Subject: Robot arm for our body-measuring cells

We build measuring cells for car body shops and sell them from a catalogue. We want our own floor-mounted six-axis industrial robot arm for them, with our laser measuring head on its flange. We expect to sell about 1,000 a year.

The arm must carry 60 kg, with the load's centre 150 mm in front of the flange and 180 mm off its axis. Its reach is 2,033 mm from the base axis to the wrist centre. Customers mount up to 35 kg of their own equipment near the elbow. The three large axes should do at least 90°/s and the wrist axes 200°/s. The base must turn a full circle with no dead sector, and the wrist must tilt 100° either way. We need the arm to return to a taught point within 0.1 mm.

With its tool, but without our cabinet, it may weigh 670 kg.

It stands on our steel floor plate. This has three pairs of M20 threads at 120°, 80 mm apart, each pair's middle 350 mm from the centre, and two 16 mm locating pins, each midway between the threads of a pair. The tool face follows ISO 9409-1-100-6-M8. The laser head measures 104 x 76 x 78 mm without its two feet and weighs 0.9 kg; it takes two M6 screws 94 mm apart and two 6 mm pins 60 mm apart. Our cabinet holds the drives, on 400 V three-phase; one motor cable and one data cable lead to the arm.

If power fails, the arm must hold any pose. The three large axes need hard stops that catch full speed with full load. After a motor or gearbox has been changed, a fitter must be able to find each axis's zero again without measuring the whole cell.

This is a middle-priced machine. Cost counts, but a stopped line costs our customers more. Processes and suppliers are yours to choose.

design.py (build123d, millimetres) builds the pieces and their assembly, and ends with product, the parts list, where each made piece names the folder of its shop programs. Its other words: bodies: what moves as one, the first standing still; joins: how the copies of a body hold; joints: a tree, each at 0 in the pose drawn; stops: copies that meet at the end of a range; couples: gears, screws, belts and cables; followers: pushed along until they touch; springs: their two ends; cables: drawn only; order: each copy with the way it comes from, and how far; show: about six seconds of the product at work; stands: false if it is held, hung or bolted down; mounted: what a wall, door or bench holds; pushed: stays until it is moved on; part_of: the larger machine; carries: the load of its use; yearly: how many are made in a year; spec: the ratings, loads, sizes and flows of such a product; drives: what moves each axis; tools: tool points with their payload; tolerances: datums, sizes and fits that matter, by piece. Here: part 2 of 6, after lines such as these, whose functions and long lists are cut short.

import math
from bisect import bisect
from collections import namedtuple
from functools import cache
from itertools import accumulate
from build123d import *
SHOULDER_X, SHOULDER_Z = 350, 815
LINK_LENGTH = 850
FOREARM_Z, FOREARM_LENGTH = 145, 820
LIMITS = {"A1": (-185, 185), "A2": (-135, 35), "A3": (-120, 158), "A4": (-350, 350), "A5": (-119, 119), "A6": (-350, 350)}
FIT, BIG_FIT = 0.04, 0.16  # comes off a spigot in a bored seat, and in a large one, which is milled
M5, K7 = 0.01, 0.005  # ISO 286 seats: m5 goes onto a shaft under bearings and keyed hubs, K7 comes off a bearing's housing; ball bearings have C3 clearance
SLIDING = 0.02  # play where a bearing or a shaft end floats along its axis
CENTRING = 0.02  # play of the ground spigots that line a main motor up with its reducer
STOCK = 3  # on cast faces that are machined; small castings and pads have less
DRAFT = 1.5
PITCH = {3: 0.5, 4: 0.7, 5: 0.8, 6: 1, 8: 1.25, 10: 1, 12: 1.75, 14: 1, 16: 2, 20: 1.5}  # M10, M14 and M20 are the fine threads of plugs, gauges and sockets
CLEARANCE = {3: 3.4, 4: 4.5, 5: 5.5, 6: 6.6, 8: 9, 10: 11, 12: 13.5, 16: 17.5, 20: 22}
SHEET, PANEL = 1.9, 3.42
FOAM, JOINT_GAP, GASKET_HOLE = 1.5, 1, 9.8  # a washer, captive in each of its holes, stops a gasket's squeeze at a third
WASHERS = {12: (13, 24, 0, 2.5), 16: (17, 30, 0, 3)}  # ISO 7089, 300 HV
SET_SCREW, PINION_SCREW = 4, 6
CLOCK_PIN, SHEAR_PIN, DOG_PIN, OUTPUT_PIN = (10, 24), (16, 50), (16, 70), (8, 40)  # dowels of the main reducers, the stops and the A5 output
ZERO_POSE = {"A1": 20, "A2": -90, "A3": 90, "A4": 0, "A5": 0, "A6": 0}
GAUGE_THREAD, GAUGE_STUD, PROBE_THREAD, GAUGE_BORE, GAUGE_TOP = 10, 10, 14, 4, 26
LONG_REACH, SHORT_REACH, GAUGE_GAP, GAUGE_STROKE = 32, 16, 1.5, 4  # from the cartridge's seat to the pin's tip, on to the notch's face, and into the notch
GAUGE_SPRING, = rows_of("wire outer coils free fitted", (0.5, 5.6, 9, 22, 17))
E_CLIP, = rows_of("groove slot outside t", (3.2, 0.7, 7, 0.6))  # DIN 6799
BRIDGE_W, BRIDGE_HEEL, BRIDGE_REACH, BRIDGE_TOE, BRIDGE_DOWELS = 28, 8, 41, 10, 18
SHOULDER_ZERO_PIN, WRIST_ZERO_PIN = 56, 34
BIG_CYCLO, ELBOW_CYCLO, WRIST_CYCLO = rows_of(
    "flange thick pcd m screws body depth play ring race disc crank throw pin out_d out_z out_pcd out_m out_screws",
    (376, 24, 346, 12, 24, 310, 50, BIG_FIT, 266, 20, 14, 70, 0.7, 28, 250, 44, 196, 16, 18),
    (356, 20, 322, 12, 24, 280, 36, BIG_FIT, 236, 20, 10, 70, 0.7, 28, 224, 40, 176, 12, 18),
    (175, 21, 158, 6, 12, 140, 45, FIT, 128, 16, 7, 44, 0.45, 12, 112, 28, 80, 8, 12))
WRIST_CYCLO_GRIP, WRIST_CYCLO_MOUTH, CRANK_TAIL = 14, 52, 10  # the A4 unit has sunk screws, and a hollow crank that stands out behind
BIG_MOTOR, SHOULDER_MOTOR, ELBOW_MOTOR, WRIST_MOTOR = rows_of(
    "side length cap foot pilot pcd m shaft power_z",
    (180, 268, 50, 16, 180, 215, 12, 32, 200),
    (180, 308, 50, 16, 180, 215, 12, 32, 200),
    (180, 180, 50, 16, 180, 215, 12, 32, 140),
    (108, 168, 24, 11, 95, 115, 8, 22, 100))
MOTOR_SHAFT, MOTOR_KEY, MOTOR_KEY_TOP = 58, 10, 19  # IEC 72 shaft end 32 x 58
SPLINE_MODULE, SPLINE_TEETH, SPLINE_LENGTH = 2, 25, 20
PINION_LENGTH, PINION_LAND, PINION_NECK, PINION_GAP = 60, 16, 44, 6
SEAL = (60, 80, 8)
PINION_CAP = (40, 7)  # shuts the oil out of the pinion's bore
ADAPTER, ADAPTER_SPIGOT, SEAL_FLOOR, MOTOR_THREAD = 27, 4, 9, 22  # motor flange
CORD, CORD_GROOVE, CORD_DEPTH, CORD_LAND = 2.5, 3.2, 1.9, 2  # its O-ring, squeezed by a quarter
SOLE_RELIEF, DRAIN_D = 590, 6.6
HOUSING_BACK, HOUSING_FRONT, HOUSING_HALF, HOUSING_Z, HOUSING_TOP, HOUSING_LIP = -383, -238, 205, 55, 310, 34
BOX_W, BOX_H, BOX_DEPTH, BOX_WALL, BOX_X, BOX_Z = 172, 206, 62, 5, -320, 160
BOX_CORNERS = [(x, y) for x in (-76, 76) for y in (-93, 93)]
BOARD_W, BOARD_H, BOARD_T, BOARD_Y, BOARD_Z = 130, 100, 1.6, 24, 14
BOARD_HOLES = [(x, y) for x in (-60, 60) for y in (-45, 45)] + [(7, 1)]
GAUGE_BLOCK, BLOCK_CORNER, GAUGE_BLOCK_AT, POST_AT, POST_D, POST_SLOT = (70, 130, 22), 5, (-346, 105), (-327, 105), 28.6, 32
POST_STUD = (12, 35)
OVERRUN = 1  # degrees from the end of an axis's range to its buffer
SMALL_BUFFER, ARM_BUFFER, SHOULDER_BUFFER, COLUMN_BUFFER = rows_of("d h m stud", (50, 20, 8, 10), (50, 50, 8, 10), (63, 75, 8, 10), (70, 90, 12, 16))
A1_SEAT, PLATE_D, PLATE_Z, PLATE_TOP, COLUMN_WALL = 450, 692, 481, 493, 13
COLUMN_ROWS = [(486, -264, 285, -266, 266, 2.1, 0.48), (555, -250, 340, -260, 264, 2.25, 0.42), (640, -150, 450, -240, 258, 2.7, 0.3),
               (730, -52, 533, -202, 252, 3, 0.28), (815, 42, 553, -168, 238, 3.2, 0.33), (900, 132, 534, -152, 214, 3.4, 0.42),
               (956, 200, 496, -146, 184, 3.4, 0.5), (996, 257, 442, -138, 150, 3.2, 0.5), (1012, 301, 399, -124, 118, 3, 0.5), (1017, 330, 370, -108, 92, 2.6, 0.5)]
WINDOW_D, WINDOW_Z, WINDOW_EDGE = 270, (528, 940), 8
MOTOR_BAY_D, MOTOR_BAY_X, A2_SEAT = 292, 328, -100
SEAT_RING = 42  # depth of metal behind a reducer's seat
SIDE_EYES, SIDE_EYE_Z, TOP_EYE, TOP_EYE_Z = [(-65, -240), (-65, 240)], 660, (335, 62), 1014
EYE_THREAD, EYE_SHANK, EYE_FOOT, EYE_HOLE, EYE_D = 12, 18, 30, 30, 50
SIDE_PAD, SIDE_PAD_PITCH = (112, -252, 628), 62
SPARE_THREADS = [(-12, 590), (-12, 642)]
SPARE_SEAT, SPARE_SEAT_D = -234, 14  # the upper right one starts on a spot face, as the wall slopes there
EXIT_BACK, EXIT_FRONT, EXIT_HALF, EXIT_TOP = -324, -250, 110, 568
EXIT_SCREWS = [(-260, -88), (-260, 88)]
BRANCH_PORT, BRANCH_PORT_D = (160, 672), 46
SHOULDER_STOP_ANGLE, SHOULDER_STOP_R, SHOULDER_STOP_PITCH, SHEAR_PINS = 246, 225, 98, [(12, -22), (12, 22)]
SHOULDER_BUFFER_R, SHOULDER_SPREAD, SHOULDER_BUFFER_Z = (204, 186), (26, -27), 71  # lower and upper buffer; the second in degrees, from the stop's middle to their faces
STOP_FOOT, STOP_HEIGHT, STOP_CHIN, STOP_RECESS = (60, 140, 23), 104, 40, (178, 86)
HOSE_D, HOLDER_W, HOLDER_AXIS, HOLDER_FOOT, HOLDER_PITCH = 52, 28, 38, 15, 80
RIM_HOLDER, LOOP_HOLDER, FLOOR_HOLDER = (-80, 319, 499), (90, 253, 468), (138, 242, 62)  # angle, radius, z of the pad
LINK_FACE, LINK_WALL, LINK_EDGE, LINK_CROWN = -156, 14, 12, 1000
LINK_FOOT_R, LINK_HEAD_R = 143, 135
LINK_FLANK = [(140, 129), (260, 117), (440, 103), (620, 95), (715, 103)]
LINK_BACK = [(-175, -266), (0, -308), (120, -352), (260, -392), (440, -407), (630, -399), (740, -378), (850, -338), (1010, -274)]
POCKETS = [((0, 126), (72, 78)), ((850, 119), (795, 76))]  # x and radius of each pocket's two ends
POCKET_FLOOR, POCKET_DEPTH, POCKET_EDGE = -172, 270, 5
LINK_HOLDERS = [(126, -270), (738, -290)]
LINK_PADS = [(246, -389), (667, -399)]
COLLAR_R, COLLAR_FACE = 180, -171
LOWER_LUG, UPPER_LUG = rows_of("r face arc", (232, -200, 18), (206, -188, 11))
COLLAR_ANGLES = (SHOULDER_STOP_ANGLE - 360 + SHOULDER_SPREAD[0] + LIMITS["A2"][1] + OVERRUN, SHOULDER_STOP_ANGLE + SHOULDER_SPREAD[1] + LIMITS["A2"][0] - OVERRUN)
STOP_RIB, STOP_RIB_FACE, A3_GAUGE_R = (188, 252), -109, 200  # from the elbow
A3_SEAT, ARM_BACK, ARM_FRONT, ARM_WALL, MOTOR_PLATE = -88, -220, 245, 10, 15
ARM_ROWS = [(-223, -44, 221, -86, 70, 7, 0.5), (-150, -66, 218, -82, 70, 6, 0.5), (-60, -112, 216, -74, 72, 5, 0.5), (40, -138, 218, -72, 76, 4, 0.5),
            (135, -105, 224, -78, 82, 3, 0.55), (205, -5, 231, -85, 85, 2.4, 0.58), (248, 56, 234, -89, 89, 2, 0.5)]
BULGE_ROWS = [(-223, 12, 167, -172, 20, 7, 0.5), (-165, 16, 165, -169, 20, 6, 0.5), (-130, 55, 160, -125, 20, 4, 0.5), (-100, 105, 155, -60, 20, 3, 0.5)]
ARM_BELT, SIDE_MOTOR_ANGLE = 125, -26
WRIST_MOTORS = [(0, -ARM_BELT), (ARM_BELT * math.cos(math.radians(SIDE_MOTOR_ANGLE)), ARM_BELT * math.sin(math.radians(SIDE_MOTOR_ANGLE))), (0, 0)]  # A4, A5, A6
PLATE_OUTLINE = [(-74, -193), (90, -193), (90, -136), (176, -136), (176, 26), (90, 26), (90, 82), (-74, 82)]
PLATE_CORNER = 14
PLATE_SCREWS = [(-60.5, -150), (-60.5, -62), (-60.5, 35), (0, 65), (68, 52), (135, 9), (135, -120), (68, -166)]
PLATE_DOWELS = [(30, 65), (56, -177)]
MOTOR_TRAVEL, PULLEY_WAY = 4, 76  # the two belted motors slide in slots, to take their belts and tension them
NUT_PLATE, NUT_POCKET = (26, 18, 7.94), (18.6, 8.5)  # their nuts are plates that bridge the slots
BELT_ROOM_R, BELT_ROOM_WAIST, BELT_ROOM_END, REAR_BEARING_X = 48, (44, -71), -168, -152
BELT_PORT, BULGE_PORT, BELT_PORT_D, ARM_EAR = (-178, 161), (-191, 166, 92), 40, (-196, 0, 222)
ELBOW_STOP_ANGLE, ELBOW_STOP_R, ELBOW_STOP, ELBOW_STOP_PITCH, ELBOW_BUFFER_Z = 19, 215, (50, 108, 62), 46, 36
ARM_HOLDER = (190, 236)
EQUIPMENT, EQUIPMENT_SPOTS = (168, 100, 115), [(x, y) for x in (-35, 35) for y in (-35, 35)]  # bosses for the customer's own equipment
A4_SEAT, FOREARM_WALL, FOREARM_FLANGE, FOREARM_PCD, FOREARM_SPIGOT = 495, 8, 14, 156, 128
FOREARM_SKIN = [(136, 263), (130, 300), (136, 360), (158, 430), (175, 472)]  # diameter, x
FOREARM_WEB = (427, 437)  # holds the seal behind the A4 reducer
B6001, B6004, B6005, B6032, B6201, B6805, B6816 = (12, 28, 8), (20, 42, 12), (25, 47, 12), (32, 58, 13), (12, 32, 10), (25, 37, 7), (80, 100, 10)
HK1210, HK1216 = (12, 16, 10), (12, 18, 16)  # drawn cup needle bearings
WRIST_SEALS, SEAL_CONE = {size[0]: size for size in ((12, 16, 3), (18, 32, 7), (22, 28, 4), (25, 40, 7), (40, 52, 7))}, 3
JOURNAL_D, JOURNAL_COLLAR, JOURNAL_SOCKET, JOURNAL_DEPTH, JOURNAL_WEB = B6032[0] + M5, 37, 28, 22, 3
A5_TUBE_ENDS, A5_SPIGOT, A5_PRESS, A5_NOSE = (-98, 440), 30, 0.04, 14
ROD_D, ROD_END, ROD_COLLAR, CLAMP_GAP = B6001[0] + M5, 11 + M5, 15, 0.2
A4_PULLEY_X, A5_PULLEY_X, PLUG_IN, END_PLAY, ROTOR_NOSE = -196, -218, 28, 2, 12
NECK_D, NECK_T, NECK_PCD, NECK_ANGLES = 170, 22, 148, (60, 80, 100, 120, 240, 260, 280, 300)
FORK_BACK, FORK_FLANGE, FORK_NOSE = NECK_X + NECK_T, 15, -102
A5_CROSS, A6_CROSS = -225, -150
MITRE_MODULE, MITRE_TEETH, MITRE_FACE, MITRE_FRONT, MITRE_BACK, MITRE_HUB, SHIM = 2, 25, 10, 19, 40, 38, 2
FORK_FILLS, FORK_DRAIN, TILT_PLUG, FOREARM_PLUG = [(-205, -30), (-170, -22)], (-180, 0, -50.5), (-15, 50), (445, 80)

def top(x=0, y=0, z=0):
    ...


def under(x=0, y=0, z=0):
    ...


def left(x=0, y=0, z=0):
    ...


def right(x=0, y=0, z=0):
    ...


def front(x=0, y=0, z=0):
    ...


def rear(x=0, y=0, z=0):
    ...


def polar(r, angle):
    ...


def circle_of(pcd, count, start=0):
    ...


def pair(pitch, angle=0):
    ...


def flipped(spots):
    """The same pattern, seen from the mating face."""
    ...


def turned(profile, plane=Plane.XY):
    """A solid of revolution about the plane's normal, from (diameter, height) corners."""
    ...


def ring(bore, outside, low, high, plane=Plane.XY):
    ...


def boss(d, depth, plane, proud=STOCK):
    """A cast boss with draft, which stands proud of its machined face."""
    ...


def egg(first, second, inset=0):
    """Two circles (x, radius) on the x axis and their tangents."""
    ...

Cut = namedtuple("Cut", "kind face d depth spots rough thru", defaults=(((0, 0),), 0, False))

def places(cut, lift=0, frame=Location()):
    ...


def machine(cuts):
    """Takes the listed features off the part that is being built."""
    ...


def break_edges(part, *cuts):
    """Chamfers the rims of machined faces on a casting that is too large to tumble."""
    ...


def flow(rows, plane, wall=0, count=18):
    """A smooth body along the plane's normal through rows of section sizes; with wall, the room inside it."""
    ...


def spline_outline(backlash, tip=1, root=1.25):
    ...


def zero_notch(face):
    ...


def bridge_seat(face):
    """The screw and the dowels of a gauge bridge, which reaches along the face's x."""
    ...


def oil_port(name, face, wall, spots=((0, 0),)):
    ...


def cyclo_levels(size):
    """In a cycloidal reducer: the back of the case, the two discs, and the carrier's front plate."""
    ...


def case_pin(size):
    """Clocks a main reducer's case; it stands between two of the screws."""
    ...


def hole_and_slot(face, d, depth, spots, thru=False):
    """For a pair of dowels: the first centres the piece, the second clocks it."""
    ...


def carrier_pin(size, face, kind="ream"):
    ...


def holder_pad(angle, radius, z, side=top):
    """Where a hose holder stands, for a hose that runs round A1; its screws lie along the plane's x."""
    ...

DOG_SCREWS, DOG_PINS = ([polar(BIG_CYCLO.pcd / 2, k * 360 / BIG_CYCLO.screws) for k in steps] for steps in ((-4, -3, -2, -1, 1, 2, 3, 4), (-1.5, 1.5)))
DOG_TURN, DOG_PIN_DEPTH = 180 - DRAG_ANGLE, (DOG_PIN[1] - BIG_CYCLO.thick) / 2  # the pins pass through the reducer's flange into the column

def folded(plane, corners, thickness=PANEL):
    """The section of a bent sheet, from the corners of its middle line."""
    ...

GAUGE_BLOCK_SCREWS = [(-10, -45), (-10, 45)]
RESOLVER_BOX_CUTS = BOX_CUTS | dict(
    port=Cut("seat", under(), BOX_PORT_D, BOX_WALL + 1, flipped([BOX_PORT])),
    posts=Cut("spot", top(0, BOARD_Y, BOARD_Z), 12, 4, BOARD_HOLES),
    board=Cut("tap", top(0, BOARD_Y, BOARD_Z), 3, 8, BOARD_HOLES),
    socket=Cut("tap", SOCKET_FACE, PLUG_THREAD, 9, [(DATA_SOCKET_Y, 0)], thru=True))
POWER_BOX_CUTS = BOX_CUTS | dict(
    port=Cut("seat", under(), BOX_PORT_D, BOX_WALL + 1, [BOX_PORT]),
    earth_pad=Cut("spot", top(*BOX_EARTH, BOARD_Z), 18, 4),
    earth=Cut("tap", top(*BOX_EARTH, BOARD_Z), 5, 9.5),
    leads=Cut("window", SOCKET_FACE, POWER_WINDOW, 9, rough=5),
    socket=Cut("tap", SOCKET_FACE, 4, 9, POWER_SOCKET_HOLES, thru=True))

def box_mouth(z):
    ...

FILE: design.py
@cache
def box_casting():
    with BuildPart() as box:
        with BuildSketch(top(z=BOX_DEPTH + 2)):
            RectangleRounded(BOX_W, BOX_H, 8)
        extrude(amount=-BOX_DEPTH - 4)
        draft(box.faces().filter_by(Plane.XY, reverse=True), top(z=BOX_DEPTH + 2), -DRAFT)
        extrude(box_mouth(BOX_DEPTH + 2), BOX_WALL - BOX_DEPTH - 2, mode=Mode.SUBTRACT)
        draft(box.faces(Select.LAST).filter_by(lambda face: abs(face.normal_at().Z) < 0.001), top(z=BOX_DEPTH + 2), DRAFT)
        add([boss(7, BOARD_Z - 2, Plane(p), 2) for p in places(RESOLVER_BOX_CUTS["board"])])
        add(boss(12, BOARD_Z - 2, POWER_BOX_CUTS["earth"].face, 2))
    return box.part


def make_resolver_box():
    with BuildPart() as box:
        add(box_casting())
        machine(RESOLVER_BOX_CUTS)
    return box.part


def make_power_box():
    with BuildPart() as box:
        add(box_casting())
        machine(POWER_BOX_CUTS)
    return box.part


@cache
def make_box_lid():
    with BuildPart() as lid:
        with BuildSketch():
            RectangleRounded(BOX_W, BOX_H, 8)
            with Locations(*BOX_CORNERS):
                Circle(CLEARANCE[5] / 2, mode=Mode.SUBTRACT)
        extrude(amount=PANEL)
    return lid.part


def make_box_gasket():
    with BuildPart() as gasket:
        with BuildSketch():
            RectangleRounded(BOX_W, BOX_H, 8)
            with Locations(*BOX_CORNERS):
                Circle(GASKET_HOLE / 2, mode=Mode.SUBTRACT)
        extrude(amount=FOAM)
        extrude(box_mouth(0), FOAM, mode=Mode.SUBTRACT)
    return gasket.part


def make_resolver_board():
    with BuildPart() as board:
        with BuildSketch():
            Rectangle(BOARD_W, BOARD_H)
            with Locations(*BOARD_HOLES):
                Circle(1.6, mode=Mode.SUBTRACT)
        extrude(amount=BOARD_T)
    return board.part


GAUGE_BLOCK_CUTS = dict(
    post=Cut("slot", top(POST_AT[0] - GAUGE_BLOCK_AT[0] + 10, 0, GAUGE_BLOCK[2]), POST_SLOT, GAUGE_BLOCK[2], rough=20, thru=True),
    heads=Cut("spot", top(z=14), 10, GAUGE_BLOCK[2] - 14, GAUGE_BLOCK_SCREWS),
    screws=Cut("drill", top(z=14), CLEARANCE[5], 14, GAUGE_BLOCK_SCREWS))


def make_gauge_block():
    with BuildPart() as block:
        with BuildSketch():
            RectangleRounded(*GAUGE_BLOCK[:2], BLOCK_CORNER)
        extrude(amount=GAUGE_BLOCK[2])
        machine(GAUGE_BLOCK_CUTS)
    return block.part


def stud(m, length):
    """Corners of a threaded stud below z = 0, with its chamfer and relief."""
    root = m - 1.6 * PITCH[m]
    return [(root, -length), (m, 0.8 * PITCH[m] - length), (m, -3.15), (root, -3.15), (root, 0)]


def lathe_part(outside, inside=(), cuts=None, keys=()):
    """A turned piece: outside and inside corners (diameter, z) from the bottom up, then its holes, and keyseats (diameter, z, key) toward +x."""
    with BuildPart() as part:
        with BuildSketch(Plane.XZ):
            Polygon(*[(d / 2, z) for d, z in [*outside, *(inside[::-1] or [(0, outside[-1][1]), (0, outside[0][1])])]], align=None)
        revolve(axis=Axis.Z)
        machine(cuts or {})
        for d, z, size in keys:
            with BuildSketch(front(d / 2, 0, z)):
                SlotOverall(size.length, size.b, rotation=90)
            extrude(amount=-size.depth, mode=Mode.SUBTRACT)
    return part.part


# ================================================================ Gauges by which the axes are zeroed
A1_GAUGE = Cut("tap", top(*(Rot(0, 0, -ZERO_POSE["A1"]) * Pos(*POST_AT, PLATE_TOP + 12)).position), GAUGE_THREAD, 26, thru=True)
POST_H = A1_GAUGE.face.origin.Z - LONG_REACH - GAUGE_GAP - HOUSING_Z
POST_CUTS = dict(notch=zero_notch(top(z=POST_H)), stud=Cut("tap", under(), POST_STUD[0], POST_STUD[1] / 2 + 4), tommy_bar=Cut("drill", front(POST_D / 2, 0, 60), 8, POST_D))
GAUGE = dict(outside=[*stud(GAUGE_THREAD, GAUGE_STUD), (18, 0), (18, 10), *[(d, 10 - z) for d, z in stud(PROBE_THREAD, 12)[::-1]]],
             inside=[(GAUGE_BORE, -GAUGE_STUD), (GAUGE_BORE, 0), (6, 0), (6, 12), (8, 12), (8, 22)])
GAUGE_GROOVES = (-GAUGE_STUD - E_CLIP.slot, GAUGE_SPRING.fitted)
BRIDGE_CUTS = dict(
    relief=Cut("face", under(BRIDGE_HEEL + 11, 0, 2), (25, BRIDGE_W + 24), 2),
    head=Cut("spot", top(z=8), 11, SHORT_REACH - 8),
    screw=Cut("drill", top(z=8), CLEARANCE[6], 8),
    dowels=Cut("ream", top(z=SHORT_REACH), 4, SHORT_REACH, pair(BRIDGE_DOWELS, 90), thru=True),
    gauge=Cut("tap", top(BRIDGE_REACH, 0, SHORT_REACH), GAUGE_THREAD, SHORT_REACH, thru=True))


def make_gauge_post():
    return lathe_part([(POST_D, 0), (POST_D, POST_H)], cuts=POST_CUTS)


@cache
def make_gauge_cartridge():
    """Guides the sprung pin; the probe is screwed onto its upper thread."""
    return lathe_part(**GAUGE)


def gauge_pin(reach):
    d = GAUGE_BORE - FIT
    return [(1, -reach), (d, (d - 1) / 2 - reach), (d, GAUGE_TOP - 0.5), (d - 1, GAUGE_TOP)]


def make_long_gauge_pin():
    return lathe_part(grooved(gauge_pin(LONG_REACH), GAUGE_BORE - FIT, E_CLIP, GAUGE_GROOVES))


def make_short_gauge_pin():
    return lathe_part(grooved(gauge_pin(SHORT_REACH), GAUGE_BORE - FIT, E_CLIP, GAUGE_GROOVES))


def make_gauge_spring():
    return plain_ring(GAUGE_SPRING.outer - 2 * GAUGE_SPRING.wire, GAUGE_SPRING.outer, 0, GAUGE_SPRING.fitted)


def make_gauge_bridge():
    """Carries a cartridge across a wrist reducer's flange, to stand over the turning side."""
    with BuildPart() as bridge:
        with BuildSketch(top(-BRIDGE_HEEL)):
            RectangleRounded(BRIDGE_HEEL + BRIDGE_REACH + BRIDGE_TOE, BRIDGE_W, 6, align=(Align.MIN, Align.CENTER))
        extrude(amount=SHORT_REACH)
        machine(BRIDGE_CUTS)
    return bridge.part


def zero_pin(length):
    """A dowel that clocks a reducer's case and has the notch in its end."""
    d = CLOCK_PIN[0] + 2 * M5
    return dict(outside=[(d - 1, -length), (d, 1.5 - length), (d, -0.5), (d - 1, 0)], cuts=dict(notch=zero_notch(top())))


def make_shoulder_zero_pin():
    return lathe_part(**zero_pin(SHOULDER_ZERO_PIN))


def make_wrist_zero_pin():
    return lathe_part(**zero_pin(WRIST_ZERO_PIN))


# ================================================================ Column
A2_FACE = right(SHOULDER_X, A2_SEAT, SHOULDER_Z)
A2_NOTCH = A2_SEAT - COLLAR_FACE - LONG_REACH - GAUGE_GAP  # above the reducer's seat
SHOULDER_STOP_FACE = Plane(A2_FACE.location * Rot(0, 0, SHOULDER_STOP_ANGLE) * Pos(SHOULDER_STOP_R, 0))
COLUMN_CUTS = dict(
    drains=Cut("drill", top(z=PLATE_TOP + 2), DRAIN_D, 18, [polar(318, a) for a in (55, 105, 130, 220, 255, 305)]),
    a1_face=Cut("face", under(z=A1_SEAT), BIG_CYCLO.flange + 24, 4, rough=BIG_CYCLO.body - 10),
    a1_seat=Cut("seat", under(z=A1_SEAT), BIG_CYCLO.body, BIG_CYCLO.depth + 2, rough=BIG_CYCLO.body - 10),
    a1_case=Cut("tap", under(z=A1_SEAT), 12, 34, circle_of(BIG_CYCLO.pcd, BIG_CYCLO.screws)),
    dog_pins=Cut("dowel", Plane(under(z=A1_SEAT).location * Rot(0, 0, DOG_TURN)), DOG_PIN[0], DOG_PIN_DEPTH, DOG_PINS),
    a2_face=Cut("face", A2_FACE, BIG_CYCLO.flange + 10, 4, rough=BIG_CYCLO.body - 10),
    a2_seat=Cut("seat", A2_FACE, BIG_CYCLO.body, SEAT_RING + 2, rough=BIG_CYCLO.body - 10),
    a2_case=Cut("tap", A2_FACE, 12, 25, circle_of(BIG_CYCLO.pcd, BIG_CYCLO.screws)),
    a2_pin=Cut("dowel", A2_FACE, CLOCK_PIN[0], SHOULDER_ZERO_PIN - A2_NOTCH, case_pin(BIG_CYCLO)),
    stop_pad=Cut("face", SHOULDER_STOP_FACE, 80, 4, [(0, y) for y in (-46, 0, 46)]),
    stop=Cut("tap", SHOULDER_STOP_FACE, 16, 42, pair(SHOULDER_STOP_PITCH, 90), thru=True),
    stop_pins=Cut("dowel", SHOULDER_STOP_FACE, SHEAR_PIN[0], SHEAR_PIN[1] / 2 + 5, SHEAR_PINS),
    side_pad=Cut("face", right(*SIDE_PAD), 50, 4, [(0, 0), *pair(SIDE_PAD_PITCH, 90)]),
    side_threads=Cut("tap", right(*SIDE_PAD), 8, 46, pair(SIDE_PAD_PITCH, 90), thru=True),
    side_eye_seats=Cut("spot", top(z=SIDE_EYE_Z), EYE_FOOT + 4, 8, SIDE_EYES),
    side_eyes=Cut("tap", top(z=SIDE_EYE_Z), EYE_THREAD, 21, SIDE_EYES),
    top_eye_seat=Cut("spot", top(z=TOP_EYE_Z), EYE_FOOT + 4, 8, [TOP_EYE]),
    top_eye=Cut("tap", top(z=TOP_EYE_Z), EYE_THREAD, 22, [TOP_EYE], thru=True),
    gauge_seat=Cut("spot", A1_GAUGE.face, 20, 4),
    ledge=Cut("face", top(EXIT_FRONT - 10, 0, EXIT_TOP), (24, 2 * EXIT_HALF + 20), 6),
    exit_cover=Cut("tap", top(z=EXIT_TOP), 5, 10, EXIT_SCREWS),
    rim_pads=Cut("spot", holder_pad(*RIM_HOLDER), 24, 5, pair(HOLDER_PITCH)),
    rim_holder=Cut("tap", holder_pad(*RIM_HOLDER), 6, 12, pair(HOLDER_PITCH)),
    loop_pads=Cut("spot", holder_pad(*LOOP_HOLDER, under), 24, 5, pair(HOLDER_PITCH)),
    loop_holder=Cut("tap", holder_pad(*LOOP_HOLDER, under), 6, 12, pair(HOLDER_PITCH)),
    spare_seat=Cut("spot", right(y=SPARE_SEAT), SPARE_SEAT_D, 8, SPARE_THREADS[1:]),
    right_spare=Cut("tap", right(y=-262), 8, 56, SPARE_THREADS, thru=True),
    left_spare=Cut("tap", left(y=266), 8, 46, flipped(SPARE_THREADS), thru=True))


def scoop(wall=0):
    """The hollow in the column's right side in which the link's foot turns."""
    return turned([(0, STOCK - wall), (392 + wall, STOCK - wall), (470 + wall, 60 - wall), (620 + 2 * wall, 200), (0, 200)], A2_FACE)


@cache
def column_casting():
    with BuildPart() as column:
        add(flow(COLUMN_ROWS, Plane.XY, count=22))
        add(turned([(0, WINDOW_Z[0]), (WINDOW_D, WINDOW_Z[0]), (WINDOW_D + 8, WINDOW_Z[1]), (0, WINDOW_Z[1])], Plane.XY.rotated((0, 0, 135))), mode=Mode.SUBTRACT)
        fillet(column.faces().filter_by(GeomType.CONE).edges().filter_by(GeomType.BSPLINE), WINDOW_EDGE)
        add(scoop(), mode=Mode.SUBTRACT)
        add(turned([(0, STOCK + 0.5), (380, STOCK + 0.5), (385, -70), (0, -70)], A2_FACE))
        with BuildSketch(Plane.XZ) as plate:
            Polygon((0, A1_SEAT - STOCK), (194, A1_SEAT - STOCK), (200, PLATE_Z - 5), (PLATE_D / 2, PLATE_Z), (PLATE_D / 2, PLATE_TOP), (0, PLATE_TOP + 10), align=None)
            fillet(plate.vertices().group_by(Axis.X)[-1], 4)
        revolve(axis=Axis.Z)
        with BuildSketch(right(EXIT_FRONT + 4, 0, EXIT_TOP - 12)):  # ledge for the cable cover
            RectangleRounded(50, 34, 5)
        extrude(amount=EXIT_HALF, both=True, taper=1)
        for x, y in SIDE_EYES:  # lugs for the lifting eyes
            with BuildSketch((left if y > 0 else right)(x, y / 2, SIDE_EYE_Z - 16)):
                RectangleRounded(56, 44, 9)
            extrude(amount=abs(y) / 2 + 21, taper=DRAFT)
        x, y, z = A1_GAUGE.face.origin
        with BuildSketch(left(x, y - 16, z - 10)):  # lug for the A1 gauge
            RectangleRounded(30, 25, 4)
        extrude(amount=30, taper=1)
        with BuildSketch(right(*SIDE_PAD).offset(-36)):
            SlotCenterToCenter(SIDE_PAD_PITCH, 41, rotation=90)
        extrude(amount=36 + STOCK, taper=5)
        with BuildSketch(SHOULDER_STOP_FACE.offset(STOCK - 0.5)):
            SlotOverall(*STOP_RECESS, rotation=90)
        extrude(amount=150, taper=-2, mode=Mode.SUBTRACT)
        for cut in (COLUMN_CUTS["rim_holder"], COLUMN_CUTS["loop_holder"]):  # pads for the hose holders
            x, y, z = cut.face.offset(-9).origin
            with BuildSketch((left if y > 0 else right)(x, y / 2, z)):
                RectangleRounded(44, 27, 7)
            extrude(amount=abs(y) / 2 + 49, taper=1)
    return column.part


@cache
def column_core():
    rough, floor = BIG_CYCLO.body - 2 * STOCK, PLATE_TOP + 5
    with BuildPart() as collar:  # stiffens the window's edge
        add(ring(0, WINDOW_D + 2 * COLUMN_WALL + 8, floor, 1000))
        split(bisect_by=Plane((0, 0, 690), z_dir=(-0.6, 0, 0.8)))
    with BuildPart() as core:
        add(flow(COLUMN_ROWS[:-2], Plane.XY, COLUMN_WALL))
        split(bisect_by=top(z=floor))
        add(scoop(COLUMN_WALL + 2), mode=Mode.SUBTRACT)
        add(ring(0, 420, -SEAT_RING, 20, A2_FACE), mode=Mode.SUBTRACT)
        with BuildSketch(SHOULDER_STOP_FACE.offset(2 - SEAT_RING)):
            SlotOverall(*(size + 2 * COLUMN_WALL + 4 for size in STOP_RECESS), rotation=90)
        extrude(amount=190, mode=Mode.SUBTRACT)
        add(collar.part, mode=Mode.SUBTRACT)
        add(turned([(0, A1_SEAT - 70), (rough, A1_SEAT - 64), (rough, floor + 8), (0, floor + 8)]))
        add(turned([(0, 70), (rough, 64), (rough, STOCK + 1), (rough, -SEAT_RING - 10), (0, -SEAT_RING - 10)], A2_FACE))
        add(turned([(0, 0), (MOTOR_BAY_D + 10, 0), (MOTOR_BAY_D - 2, 300), (0, 300)], left(MOTOR_BAY_X, 0, SHOULDER_Z)))
        add(turned([(0, 60), (BRANCH_PORT_D + 6, 60), (BRANCH_PORT_D - 4, 270), (0, 270)], right(BRANCH_PORT[0], 0, BRANCH_PORT[1])))
        with BuildSketch(right(-271, 0, 496)):  # the harness rises through the plate and enters the column here
            RectangleRounded(100, 84, 10)
        extrude(amount=80, both=True, taper=DRAFT)
    return core.part


def make_column():
    with BuildPart() as column:
        add(column_casting())
        add(column_core(), mode=Mode.SUBTRACT)
        machine(COLUMN_CUTS | {"gauge": A1_GAUGE})
        break_edges(column.part, COLUMN_CUTS["a1_face"], COLUMN_CUTS["side_pad"])
    return column.part


def make_cable_cover():
    back, high = EXIT_BACK + SHEET / 2, EXIT_TOP + SHEET / 2
    angle = folded(right(), [(back, PLATE_TOP + 2), (back, high), (EXIT_FRONT, high)], SHEET)
    with BuildPart() as cover:
        extrude(angle, EXIT_HALF, both=True)
        with Locations(*[(x, y, high) for x, y in EXIT_SCREWS]):
            Hole(CLEARANCE[5] / 2, SHEET)
    return cover.part


def adapter_cuts(size):
    face = top(z=ADAPTER)
    return dict(
        top=Cut("face", face, size.body + 4, 3, rough=SEAL[0] - 6),
        bottom=Cut("face", under(z=-ADAPTER_SPIGOT), size.body + 4, 3, rough=SEAL[0] - 6),
        spigot=Cut("spigot", under(z=-ADAPTER_SPIGOT), size.ring - CENTRING, ADAPTER_SPIGOT, rough=size.body + 4),
        o_ring=Cut("groove", under(), size.ring + 2 * CORD_LAND + CORD, CORD_DEPTH, rough=CORD_GROOVE),
        pilot=Cut("seat", face, BIG_MOTOR.pilot, 5, rough=SEAL[0] - 6),
        seal=Cut("seat", face.offset(-5), SEAL[1], ADAPTER - 5 - SEAL_FLOOR, rough=SEAL[0] - 6),
        motor=Cut("tap", face, BIG_MOTOR.m, MOTOR_THREAD, circle_of(BIG_MOTOR.pcd, 4, 45)),
        case=Cut("drill", face, CLEARANCE[8], ADAPTER + ADAPTER_SPIGOT, circle_of((size.body + size.ring) / 2, 8, 22.5)),
        oil=Cut("tap", face, 10, ADAPTER + ADAPTER_SPIGOT, pair(212, 90), thru=True))


def adapter_casting(size):
    low, high = -ADAPTER_SPIGOT - 2, ADAPTER + 2
    return turned([(SEAL[0] + 9, low), (size.body - 5, low), (size.body - 3, high), (SEAL[0] + 6, high)])


@cache
def motor_flange(size):
    """Closes a main reducer's oil room and carries its motor"""
    with BuildPart() as flange:
        add(adapter_casting(size))
        machine(adapter_cuts(size))
    return flange.part


def make_motor_flange():
    return motor_flange(BIG_CYCLO)


def make_elbow_motor_flange():
    return motor_flange(ELBOW_CYCLO)


SPLINE_D, SPLINE_FROM = SPLINE_MODULE * (SPLINE_TEETH + 2), PINION_LENGTH - SPLINE_LENGTH
PINION = [(SEAL[0], 0), (SEAL[0], PINION_LAND - 3), (SEAL[0] - 2, PINION_LAND), (PINION_NECK, PINION_LAND), (PINION_NECK, SPLINE_FROM),
          (SPLINE_D, SPLINE_FROM), (SPLINE_D, PINION_LENGTH - 1), (SPLINE_D - 2, PINION_LENGTH)]
PINION_LOCK = Cut("tap", left(0, PINION_NECK / 2, (PINION_LAND + SPLINE_FROM) / 2), PINION_SCREW, (PINION_NECK - BIG_MOTOR.shaft) / 2 + 1, thru=True)
PINION_BORE = [(BIG_MOTOR.shaft + 2, 0), (BIG_MOTOR.shaft, 1), (BIG_MOTOR.shaft, PINION_LENGTH - PINION_CAP[1]),
               (PINION_CAP[0], PINION_LENGTH - PINION_CAP[1]), (PINION_CAP[0], PINION_LENGTH - 0.5), (PINION_CAP[0] + 1, PINION_LENGTH)]


@cache
def make_input_pinion():
    with BuildPart() as pinion:
        extrude(top(z=SPLINE_FROM - 1) * spline_outline(0.06), SPLINE_LENGTH + 2)
        add(ring(0, SEAL[0] + 2, -1, SPLINE_FROM - 1))
        add(turned(PINION + PINION_BORE[::-1]), mode=Mode.INTERSECT)
        Box(MOTOR_KEY_TOP + 0.3, MOTOR_KEY, PINION_LENGTH, align=(Align.MIN, Align.CENTER, Align.MIN), mode=Mode.SUBTRACT)
        machine(dict(lock=PINION_LOCK))
    return pinion.part


STOP_FLANKS = [Plane(Pos(-SHOULDER_STOP_R, 0) * Rot(0, 0, spread) * side(r, -math.copysign(SHOULDER_BUFFER.h, spread), SHOULDER_BUFFER_Z).location)
               for r, spread, side in zip(SHOULDER_BUFFER_R, SHOULDER_SPREAD, (left, right))]
SHOULDER_STOP_CUTS = dict(
    screws=Cut("drill", top(z=STOP_FOOT[2]), CLEARANCE[16], STOP_FOOT[2], pair(SHOULDER_STOP_PITCH, 90)),
    **hole_and_slot(under(), SHEAR_PIN[0], SHEAR_PIN[1] / 2 - 4, SHEAR_PINS),
    lower=Cut("tap", STOP_FLANKS[0], SHOULDER_BUFFER.m, 12),
    upper=Cut("tap", STOP_FLANKS[1], SHOULDER_BUFFER.m, 12))

def stop_wedge():
    """Its flanks stand square to the way of the link's lugs."""
    heel = STOP_FOOT[0] / 2
    toes = [tuple(flank.from_local_coords((-SHOULDER_BUFFER.d / 2, 0)))[:2] for flank in STOP_FLANKS]
    heels = [(heel, y + (heel - x) * math.tan(math.radians(spread))) for (x, y), spread in zip(toes, SHOULDER_SPREAD)]
    return [toes[1], heels[1], heels[0], toes[0]]


def make_shoulder_stop():
    with BuildPart() as stop:
        with BuildSketch():
            Polygon(*stop_wedge(), align=None)
        extrude(amount=STOP_HEIGHT)
        with Locations((-STOP_FOOT[0] / 2, 0)):
            Box(*STOP_FOOT[:2], STOP_CHIN, align=(Align.MAX, Align.CENTER, Align.MIN), mode=Mode.SUBTRACT)
        Box(*STOP_FOOT, align=(Align.CENTER, Align.CENTER, Align.MIN))
        machine(SHOULDER_STOP_CUTS)
    return stop.part


# ================================================================ Link
A2_OUT, A3_OUT = A2_SEAT - BIG_CYCLO.out_z, A3_SEAT - ELBOW_CYCLO.out_z
LINK_CUTS = {}
for name, x, out, size in (("a2", 0, A2_OUT, BIG_CYCLO), ("a3", LINK_LENGTH, A3_OUT, ELBOW_CYCLO)):
    bolts, floor = circle_of(size.out_pcd, size.out_screws, 10), right(x, POCKET_FLOOR + 2)
    LINK_CUTS |= {
        f"{name}_face": Cut("face", left(x, out + 3), size.out_d + 50, 4, rough=90),
        f"{name}_pilot": Cut("seat", left(x, out + 3), size.out_d, 3, rough=90),
        f"{name}_heads": Cut("spot", floor, WASHERS[size.out_m][1] + 2, 4, bolts),
        f"{name}_pin": carrier_pin(size, left(x, out)),
        f"{name}_screws": Cut("drill", left(x, out), CLEARANCE[size.out_m], out - POCKET_FLOOR + 1, bolts)}
for k, ((x, y), (pad_x, pad_y)) in enumerate(zip(LINK_HOLDERS, LINK_PADS)):
    ledge = Plane((x, y, 0), (0, 0, 1), (0, -1, 0))
    LINK_CUTS |= {
        f"holder_{k}": Cut("tap", ledge, 6, 19, pair(HOLDER_PITCH), thru=True),
        f"pad_{k}": Cut("face", right(pad_x, pad_y), 76, 8),
        f"spare_{k}": Cut("tap", right(pad_x, pad_y), 8, 22, pair(36, 90), thru=True)}
LINK_CUTS["rib"] = Cut("face", left(LINK_LENGTH - sum(STOP_RIB) / 2, STOP_RIB_FACE), (STOP_RIB[1] - STOP_RIB[0] + 16, 170), 4)
A2_GAUGE = Cut("tap", Plane(right(y=COLLAR_FACE).location * Rot(0, 0, ZERO_POSE["A2"])), GAUGE_THREAD, 27, case_pin(BIG_CYCLO), thru=True)
LINK_CUTS["gauge_seat"] = Cut("spot", A2_GAUGE.face, 22, 4, A2_GAUGE.spots)
A3_NOTCH = zero_notch(left(LINK_LENGTH - A3_GAUGE_R, STOP_RIB_FACE))


def rib_half(x):
    """Half the stop rib's height at x from the elbow: its flanks lie flat on the buffers."""
    spread = math.radians(180 + ELBOW_STOP_ANGLE - LIMITS["A3"][1] - OVERRUN)
    return (x * math.sin(spread) - ELBOW_STOP[1] / 2 - ARM_BUFFER.h) / math.cos(spread)


def link_body(wall=0):
    """The link's outside: its outline seen along the axes, under a back that arches both ways. With wall, the room inside."""
    crown = Axis((0, LINK_CROWN + min(y for _, y in LINK_BACK), 0), (1, 0, 0))
    with BuildSketch() as arch:
        with BuildLine():
            back = Spline(*[(x, y + wall) for x, y in LINK_BACK])
            Polyline(back @ 1, (LINK_BACK[-1][0], 0), (LINK_BACK[0][0], 0), back @ 0)
        make_face()
    with BuildPart() as body:
        with BuildSketch(right(y=LINK_FACE + 10)):
            with BuildLine():
                foot = CenterArc((0, 0), LINK_FOOT_R - wall, 83, 194)
                head = CenterArc((LINK_LENGTH, 0), LINK_HEAD_R - wall, -110, 220)
                side = Spline(foot @ 0, *[(x, z - wall) for x, z in LINK_FLANK], head @ 1, tangents=(-(foot % 0), -(head % 1)))
                mirror(side, Plane.XZ)
            make_face()
        extrude(amount=300, dir=(0, -1, 0))
        revolve(arch.sketch.rotate(crown, -20).faces(), crown, 40, mode=Mode.INTERSECT)
        fillet(body.faces().filter_by(GeomType.REVOLUTION).edges(), LINK_EDGE - wall / 2)
        with BuildSketch(front()):  # the inner face has draft to both sides
            Polygon((LINK_FACE - wall + 1, 0), (LINK_FACE - wall - 4, 200), (0, 200), (0, -200), (LINK_FACE - wall - 4, -200), align=None)
        extrude(amount=1100, both=True, mode=Mode.SUBTRACT)
    return body.part


POCKET_ENDS = (POCKETS[0][1][0] + POCKETS[0][1][1], POCKETS[1][1][0] - POCKETS[1][1][1])


def holder_ledges():
    """Each pocket has one at its inner end, for the hose holder."""
    with BuildPart() as ledges:
        for (x, y), end, inward in zip(LINK_HOLDERS, POCKET_ENDS, (1, -1)):
            with BuildSketch(front(x - 11 * inward, y + 9)):
                Rectangle(18, 260)
            extrude(amount=end - x + 13 * inward)
    return ledges.part


@cache
def link_casting():
    body, ledges = link_body(), holder_ledges()
    with BuildPart() as pockets:
        for ends in POCKETS:
            extrude(right(y=POCKET_FLOOR) * egg(*ends), POCKET_DEPTH, dir=(0, -1, 0))
        add(ledges, mode=Mode.SUBTRACT)
    with BuildPart() as link:
        add(body)
        add(pockets.part, mode=Mode.SUBTRACT)
        fillet(link.faces().filter_by(GeomType.REVOLUTION).sort_by(SortBy.AREA)[-1].inner_wires().edges(), POCKET_EDGE)
        for x, out, d in ((0, A2_OUT, 2 * LINK_FOOT_R + 10), (LINK_LENGTH, A3_OUT, 2 * LINK_HEAD_R - 6)):
            add(turned([(0, out + 3 + STOCK), (d, out + 3 + STOCK), (d, -164), (d - 16, -170), (0, -170)], left(x)))
        with BuildSketch(Plane.XY.rotated((0, -COLLAR_ANGLES[0], 0))) as collar:
            Polygon((135, A2_OUT), (COLLAR_R, A2_OUT - 2), (COLLAR_R, -172), (135, -176), align=None)
            fillet(collar.vertices().group_by(Axis.X)[-1], 4)
        revolve(axis=Axis((0, 0, 0), (0, -1, 0)), revolution_arc=COLLAR_ANGLES[1] - COLLAR_ANGLES[0])
        for start, (r, face, arc) in ((COLLAR_ANGLES[0], LOWER_LUG), (COLLAR_ANGLES[1] - UPPER_LUG.arc, UPPER_LUG)):  # the lugs at its ends meet the shoulder buffers
            with BuildSketch(Plane.XY.rotated((0, -start, 0))) as lug:
                Polygon((134, A2_OUT + 1), (r, A2_OUT), (r, face), (134, face - 2), align=None)
                fillet(lug.vertices().group_by(Axis.X)[-1], 10)
            revolve(axis=Axis((0, 0, 0), (0, -1, 0)), revolution_arc=arc)
        with BuildSketch(left(LINK_LENGTH, STOP_RIB_FACE + STOCK)):  # this rib meets the elbow buffers
            Polygon(*[(-x, rib_half(x)) for x in STOP_RIB], *[(-x, -rib_half(x)) for x in STOP_RIB[::-1]], align=None)
        extrude(amount=STOP_RIB_FACE + STOCK - LINK_FACE + 6, dir=(0, -1, 0))
        add([turned([(0, -10), (72, -10), (62, 2), (0, 2)], right(x, y)) for x, y in LINK_PADS])
    return link.part


@cache
def link_core():
    room, ledges, (low, high) = link_body(LINK_WALL), holder_ledges(), POCKET_ENDS
    with BuildPart() as core:
        add(room)
        with Locations(((low + high) / 2, 0, 0)):
            Box(high - low - 2 * LINK_WALL, 1000, 400, mode=Mode.INTERSECT)
        for ends, (x, y), inward in zip(POCKETS, LINK_HOLDERS, (1, -1)):
            add(ring(0, 100, POCKET_FLOOR - 5, -70, left(ends[0][0])))
            with BuildSketch(front(x - 16 * inward, y - 35)):  # the hose passes into the hollow here
                RectangleRounded(78, 110, 8)
            extrude(amount=70 * inward)
        add(ledges, mode=Mode.SUBTRACT)
    return core.part


def make_link():
    with BuildPart() as link:
        add(link_casting())
        add(link_core(), mode=Mode.SUBTRACT)
        machine(LINK_CUTS | {"gauge": A2_GAUGE, "notch": A3_NOTCH})
    return link.part


# ================================================================ Arm
ALONG_ARM = Plane((0, 0, 0), (0, 0, 1), (1, 0, 0))
A3_FACE, ARM_REAR, ARM_NOSE = right(y=A3_SEAT), rear(ARM_BACK, 0, FOREARM_Z), front(ARM_FRONT, 0, FOREARM_Z)
ELBOW_STOP_FACE = Plane(A3_FACE.location * Rot(0, 0, ELBOW_STOP_ANGLE) * Pos(ELBOW_STOP_R, 0))
A3_GAUGE_SEAT = STOP_RIB_FACE + GAUGE_GAP + LONG_REACH
A3_GAUGE = Cut("tap", left(0, A3_GAUGE_SEAT, -A3_GAUGE_R), GAUGE_THREAD, A3_GAUGE_SEAT - A3_SEAT, thru=True)
ARM_CUTS = dict(
    a3_face=Cut("face", A3_FACE, ELBOW_CYCLO.flange + 10, 4, rough=ELBOW_CYCLO.body - 10),
    a3_seat=Cut("seat", A3_FACE, ELBOW_CYCLO.body, SEAT_RING + 2, rough=ELBOW_CYCLO.body - 10),
    a3_case=Cut("tap", A3_FACE, 12, 28, circle_of(ELBOW_CYCLO.pcd, ELBOW_CYCLO.screws)),
    a3_pin=Cut("dowel", A3_FACE, CLOCK_PIN[0], CLOCK_PIN[1] / 2, case_pin(ELBOW_CYCLO)),
    gauge_seat=Cut("face", A3_GAUGE.face, 24, 4),
    bulge_face=Cut("face", left(*BULGE_PORT), BELT_PORT_D + 24, 18),
    bulge_port=Cut("seat", left(*BULGE_PORT), BELT_PORT_D, 16),
    stop_pad=Cut("face", ELBOW_STOP_FACE, 78, 4, pair(54, 90)),
    stop_pin=Cut("dowel", ELBOW_STOP_FACE, SHEAR_PIN[0], SHEAR_PIN[1] / 2 + 4),
    stop=Cut("tap", ELBOW_STOP_FACE, 12, 22, pair(ELBOW_STOP_PITCH, 90)),
    port_face=Cut("face", right(y=-68), BELT_PORT_D + 16, 4, [BELT_PORT]),
    port=Cut("seat", right(y=-68), BELT_PORT_D, 50, [BELT_PORT]),
    back=Cut("face", rear(ARM_BACK, 51, 89), (260, 280), 4),
    plate=Cut("tap", ARM_REAR, 6, 12, flipped(PLATE_SCREWS)),
    dowels=Cut("ream", ARM_REAR, 6, 10, flipped(PLATE_DOWELS)),
    bearing_face=Cut("face", rear(REAR_BEARING_X, 0, FOREARM_Z), 72, 4, rough=44),
    bearing=Cut("seat", rear(REAR_BEARING_X, 0, FOREARM_Z), B6032[1] + SLIDING, B6032[2] + 1, rough=44),  # the A4 tube's floating end
    nose=Cut("face", ARM_NOSE, 196, 4, rough=110),
    nose_seat=Cut("seat", ARM_NOSE, FOREARM_SPIGOT, 6, rough=110),
    forearm=Cut("tap", ARM_NOSE, 8, 19, circle_of(FOREARM_PCD, 12, 15)),
    forearm_dowel=Cut("ream", ARM_NOSE, 6, 10, [(FOREARM_PCD / 2, 0)]),
    holder_pad=Cut("face", top(ARM_HOLDER[0], 0, ARM_HOLDER[1]), (116, 50), 5),
    holder=Cut("tap", top(ARM_HOLDER[0], 0, ARM_HOLDER[1]), 6, 12, pair(HOLDER_PITCH)),
    equipment_pads=Cut("face", left(*EQUIPMENT), 32, 5, EQUIPMENT_SPOTS),
    equipment=Cut("tap", left(*EQUIPMENT), 8, 16, EQUIPMENT_SPOTS))


@cache
def arm_casting():
    d = ELBOW_CYCLO.flange
    with BuildPart() as arm:
        add(flow(ARM_ROWS, ALONG_ARM))
        add(flow(BULGE_ROWS, ALONG_ARM, count=10))
        with BuildSketch():  # the barrel round the elbow reducer
            with BuildLine():
                dome = Spline((d / 2 + 2, 0), (d / 2 - 10, 26), (120, 52), tangents=((-0.04, 1), (-1, 0.2)))
                Polyline(dome @ 1, (0, 52), (0, A3_SEAT - STOCK), (d / 2, A3_SEAT - STOCK), dome @ 0)
            make_face()
        revolve(axis=Axis.Y)
        add(boss(276, 32, left(y=72), 0))  # rim of the motor's opening
        add([boss(26, 36, Plane(p)) for p in places(ARM_CUTS["equipment"])])
        with BuildSketch(ELBOW_STOP_FACE.offset(A3_SEAT)):
            SlotOverall(ELBOW_STOP[1], ELBOW_STOP[0] + 4, rotation=90)
        extrude(amount=STOCK - 0.5 - A3_SEAT, taper=DRAFT)
        with BuildSketch(right(*ARM_EAR)):
            RectangleRounded(20, 32, 6)
        extrude(amount=56, taper=2)
        with BuildSketch(right(ARM_HOLDER[0], 0, ARM_HOLDER[1] - 10)):
            RectangleRounded(102, 26, 5)
        extrude(amount=18, both=True, taper=2)
        with BuildSketch(right(0, A3_GAUGE_SEAT + 2.5, 6 - A3_GAUGE_R)):  # lug for the A3 gauge
            RectangleRounded(44, 42, 8)
        extrude(amount=A3_GAUGE.depth)
    return arm.part


@cache
def arm_cores():
    """The main hollow, and the belt room behind its bulkhead"""
    rough, nose = ELBOW_CYCLO.body - 2 * STOCK, front(0, 0, FOREARM_Z)
    with BuildPart() as hollow:
        add(flow(ARM_ROWS[1:], ALONG_ARM, ARM_WALL))
        add(ring(0, 380, -SEAT_RING, 10, A3_FACE), mode=Mode.SUBTRACT)
        add(ring(0, 400, ARM_FRONT - 30, ARM_FRONT + 10, nose), mode=Mode.SUBTRACT)
        with BuildSketch(ELBOW_STOP_FACE.offset(10)):
            SlotOverall(ELBOW_STOP[1] - 20, ELBOW_STOP[0] + 4, rotation=90)
        extrude(amount=-46, mode=Mode.SUBTRACT)
        with Locations((ARM_HOLDER[0], 0, ARM_HOLDER[1])):
            Box(104, 30, 46, mode=Mode.SUBTRACT)
        add(turned([(0, 50), (rough - 3, 50), (rough, -SEAT_RING + 1), (300, -SEAT_RING - 1), (300, -108), (256, -122), (252, -215), (0, -215)], A3_FACE))
        add(turned([(0, -160), (120, -160), (120, -142), (76, -138), (74, -132), (0, -132)], nose), mode=Mode.SUBTRACT)
        add(ring(0, FOREARM_SPIGOT - 12, ARM_FRONT - 60, ARM_FRONT + 50, nose))
    with BuildPart() as belts:
        with BuildSketch(nose.offset(BELT_ROOM_END)):
            Polygon(WRIST_MOTORS[0], BELT_ROOM_WAIST, *WRIST_MOTORS[1:], align=None)
            offset(amount=BELT_ROOM_R)
        extrude(amount=ARM_BACK - BELT_ROOM_END - 60)
        add(turned([(0, -170), (88, -170), (84, REAR_BEARING_X - 2), (50, REAR_BEARING_X - 2), (50, -125), (0, -125)], nose))
        add(hollow.part)
    return belts.part


def make_arm_housing():
    with BuildPart() as arm:
        add(arm_casting())
        add(arm_cores(), mode=Mode.SUBTRACT)
        machine(ARM_CUTS | {"gauge": A3_GAUGE})
        break_edges(arm.part, ARM_CUTS["a3_face"])
    return arm.part


MOTOR_PLATE_CUTS = dict(
    pilot=Cut("seat", under(), WRIST_MOTOR.pilot, MOTOR_PLATE, thru=True),
    motor=Cut("tap", under(), 8, MOTOR_PLATE, circle_of(WRIST_MOTOR.pcd, 4, 45), thru=True),
    screws=Cut("drill", under(), CLEARANCE[6], MOTOR_PLATE, flipped(PLATE_SCREWS)),
    **hole_and_slot(top(z=MOTOR_PLATE), 6, MOTOR_PLATE, PLATE_DOWELS[::-1], thru=True))
for axis, (x, y), heading in zip(("a4", "a5"), WRIST_MOTORS, (-90, SIDE_MOTOR_ANGLE)):
    outer, inner, bolts = Plane((x, y, 0), (x, y, 0), (0, 0, -1)), Plane((x, y, MOTOR_PLATE), (x, y, 0), (0, 0, 1)), circle_of(WRIST_MOTOR.pcd, 4, 45 - heading)
    MOTOR_PLATE_CUTS |= {
        f"{axis}_way": Cut("slot", outer, PULLEY_WAY, MOTOR_PLATE, rough=MOTOR_TRAVEL, thru=True),
        f"{axis}_pilot": Cut("slot", outer, WRIST_MOTOR.pilot + 0.1, 4, rough=MOTOR_TRAVEL),
        f"{axis}_slots": Cut("slot", inner.offset(-NUT_POCKET[1]), CLEARANCE[8], MOTOR_PLATE - NUT_POCKET[1], bolts, MOTOR_TRAVEL, True),
        f"{axis}_nuts": Cut("slot", inner, *NUT_POCKET, bolts, MOTOR_TRAVEL + NUT_PLATE[0] - NUT_PLATE[1])}
NUT_THREAD = Cut("tap", top(z=NUT_PLATE[2]), WRIST_MOTOR.m, NUT_PLATE[2], thru=True)


def make_motor_plate():
    with BuildPart() as plate:
        with BuildSketch() as outline:
            Polygon(*PLATE_OUTLINE, align=None)
            fillet(outline.vertices(), PLATE_CORNER)
        extrude(amount=MOTOR_PLATE)
        machine(MOTOR_PLATE_CUTS)
    return plate.part


def make_motor_nut():
    with BuildPart() as nut:
        with BuildSketch():
            SlotOverall(*NUT_PLATE[:2])
        extrude(amount=NUT_PLATE[2])
        machine(dict(thread=NUT_THREAD))
    return nut.part


ELBOW_STOP_CUTS = dict(
    heads=Cut("spot", top(z=27), 20, ELBOW_STOP[2] - 27, pair(ELBOW_STOP_PITCH, 90)),
    screws=Cut("drill", top(z=27), CLEARANCE[12], 27, pair(ELBOW_STOP_PITCH, 90)),
    pin=Cut("ream", under(), SHEAR_PIN[0], SHEAR_PIN[1] / 2 - 3),
    upper=Cut("tap", left(0, ELBOW_STOP[1] / 2, ELBOW_BUFFER_Z), ARM_BUFFER.m, 12),
    lower=Cut("tap", right(0, -ELBOW_STOP[1] / 2, ELBOW_BUFFER_Z), ARM_BUFFER.m, 12))


def make_elbow_stop():
    with BuildPart() as stop:
        with BuildSketch():
            RectangleRounded(*ELBOW_STOP[:2], 5)
        extrude(amount=ELBOW_STOP[2])
        machine(ELBOW_STOP_CUTS)
    return stop.part


A4_BRIDGE = left(A4_SEAT - BRIDGE_HEEL, NECK_D / 2 + GAUGE_GAP)
FOREARM_CUTS = dict(
    tail=Cut("face", rear(ARM_FRONT - 5), 186, 4, rough=100),
    spigot=Cut("spigot", rear(ARM_FRONT - 5), FOREARM_SPIGOT - BIG_FIT, 5, rough=186),
    heads=Cut("spigot", front(ARM_FRONT + FOREARM_FLANGE + 5), FOREARM_SKIN[0][0] + 2, 5, rough=186),
    screws=Cut("drill", rear(ARM_FRONT), CLEARANCE[8], FOREARM_FLANGE + 1, circle_of(FOREARM_PCD, 12, 15)),
    mouth=Cut("face", front(A4_SEAT), 186, 4, rough=126),
    seat=Cut("seat", front(A4_SEAT), WRIST_CYCLO.body, WRIST_CYCLO.depth + 2, rough=126),
    case=Cut("tap", front(A4_SEAT), WRIST_CYCLO.m, 13, circle_of(WRIST_CYCLO.pcd, WRIST_CYCLO.screws, 15)),
    dowel=Cut("ream", rear(ARM_FRONT), 6, FOREARM_FLANGE + 1, [(FOREARM_PCD / 2, 0)], thru=True),
    web=Cut("face", front(FOREARM_WEB[1]), 66, 4, rough=44),
    seal=Cut("seat", front(FOREARM_WEB[1]), *WRIST_SEALS[40][1:]),
    bridge_pad=Cut("face", A4_BRIDGE, (44, 44), 3),
    **bridge_seat(A4_BRIDGE),
    **oil_port("fill", top(FOREARM_PLUG[0], 0, FOREARM_PLUG[1]), 14),
    **oil_port("drain", under(FOREARM_PLUG[0], 0, -FOREARM_PLUG[1]), 14))


@cache
def forearm_casting():
    r, tail, neck = WRIST_CYCLO.flange / 2, ARM_FRONT - 5 - STOCK, ARM_FRONT + FOREARM_FLANGE
    with BuildPart() as tube:
        with BuildSketch():
            with BuildLine():
                skin = Spline(*[(x, d / 2) for d, x in FOREARM_SKIN])
                Polyline(skin @ 1, (A4_SEAT + STOCK, r), (A4_SEAT + STOCK, 0), (tail, 0), (tail, r), (neck + 1, r), skin @ 0)
            make_face()
        revolve(axis=Axis.X)
    return tube.part


def forearm_core():
    inside = [(d - 2 * FOREARM_WALL, x) for d, x in FOREARM_SKIN[1:3]]
    (back, face), mouth = FOREARM_WEB, WRIST_CYCLO.body - 2 * STOCK
    return turned([(0, ARM_FRONT - 60), (inside[0][0], ARM_FRONT - 58), *inside, (WRIST_CYCLO.body - 2, back), (46, back), (46, face + 2),
                   (mouth, face + 2), (mouth, A4_SEAT + 58), (0, A4_SEAT + 60)], front())


def make_forearm_tube():
    with BuildPart() as tube:
        add(forearm_casting())
        add(forearm_core(), mode=Mode.SUBTRACT)
        machine(FOREARM_CUTS)
    return tube.part


# ================================================================ Wrist shafts
# The three long ones are measured from the elbow, the others from their mitre's apex.
MOTOR_X = ARM_BACK - MOTOR_PLATE
MITRE_KEY, FIRST_BEARING = (MITRE_FRONT + MITRE_BACK) / 2, MITRE_BACK + SHIM
CRANK_NOSE = cyclo_levels(WRIST_CYCLO)[2] + 12  # the A4 reducer's crank carries and locates the front of the A4 tube
A4_SHOULDERS = (REAR_BEARING_X + B6032[2], A4_SEAT - WRIST_CYCLO.depth - CRANK_TAIL)
A4_ENDS = (A4_SHOULDERS[0] + JOURNAL_WEB, A4_SHOULDERS[1] - JOURNAL_WEB)
A5_ENDS = (A5_PULLEY_X, FOREARM_LENGTH + A5_CROSS - MITRE_FRONT + A5_NOSE)
A5_SOCKETS = {name: Cut("ream", face, HK1216[1], A5_SPIGOT + 1 + HK1216[2], thru=True) for name, face in (("tail", under(z=A5_TUBE_ENDS[0])), ("nose", top(z=A5_TUBE_ENDS[1])))}
CAP_W = 7
CAPPED_SEAT = CAP_W + 1.5 + B6001[2]  # in the fork: a cap, a circlip and a locating bearing
NOSE_BEARING, A6_APEX = FOREARM_LENGTH + FORK_NOSE - CAPPED_SEAT, FOREARM_LENGTH + A6_CROSS
A6_ENDS = (MOTOR_X - PLUG_IN, NOSE_BEARING + B6001[2] - CLAMP_GAP)
# An end screw clamps nose bearing, spacer, gear and shim to a pinned collar, which sets the mesh.
# The rear end floats in the motor on a long, greased key, as the arm grows with heat.
SHAFT_COLLAR, COLLAR_PIN = (22, 12), (4, 20)  # DIN 705 B 12
A6_COLLAR, A6_CONE = A6_APEX - FIRST_BEARING - SHAFT_COLLAR[1], MOTOR_X + ROTOR_NOSE + END_PLAY
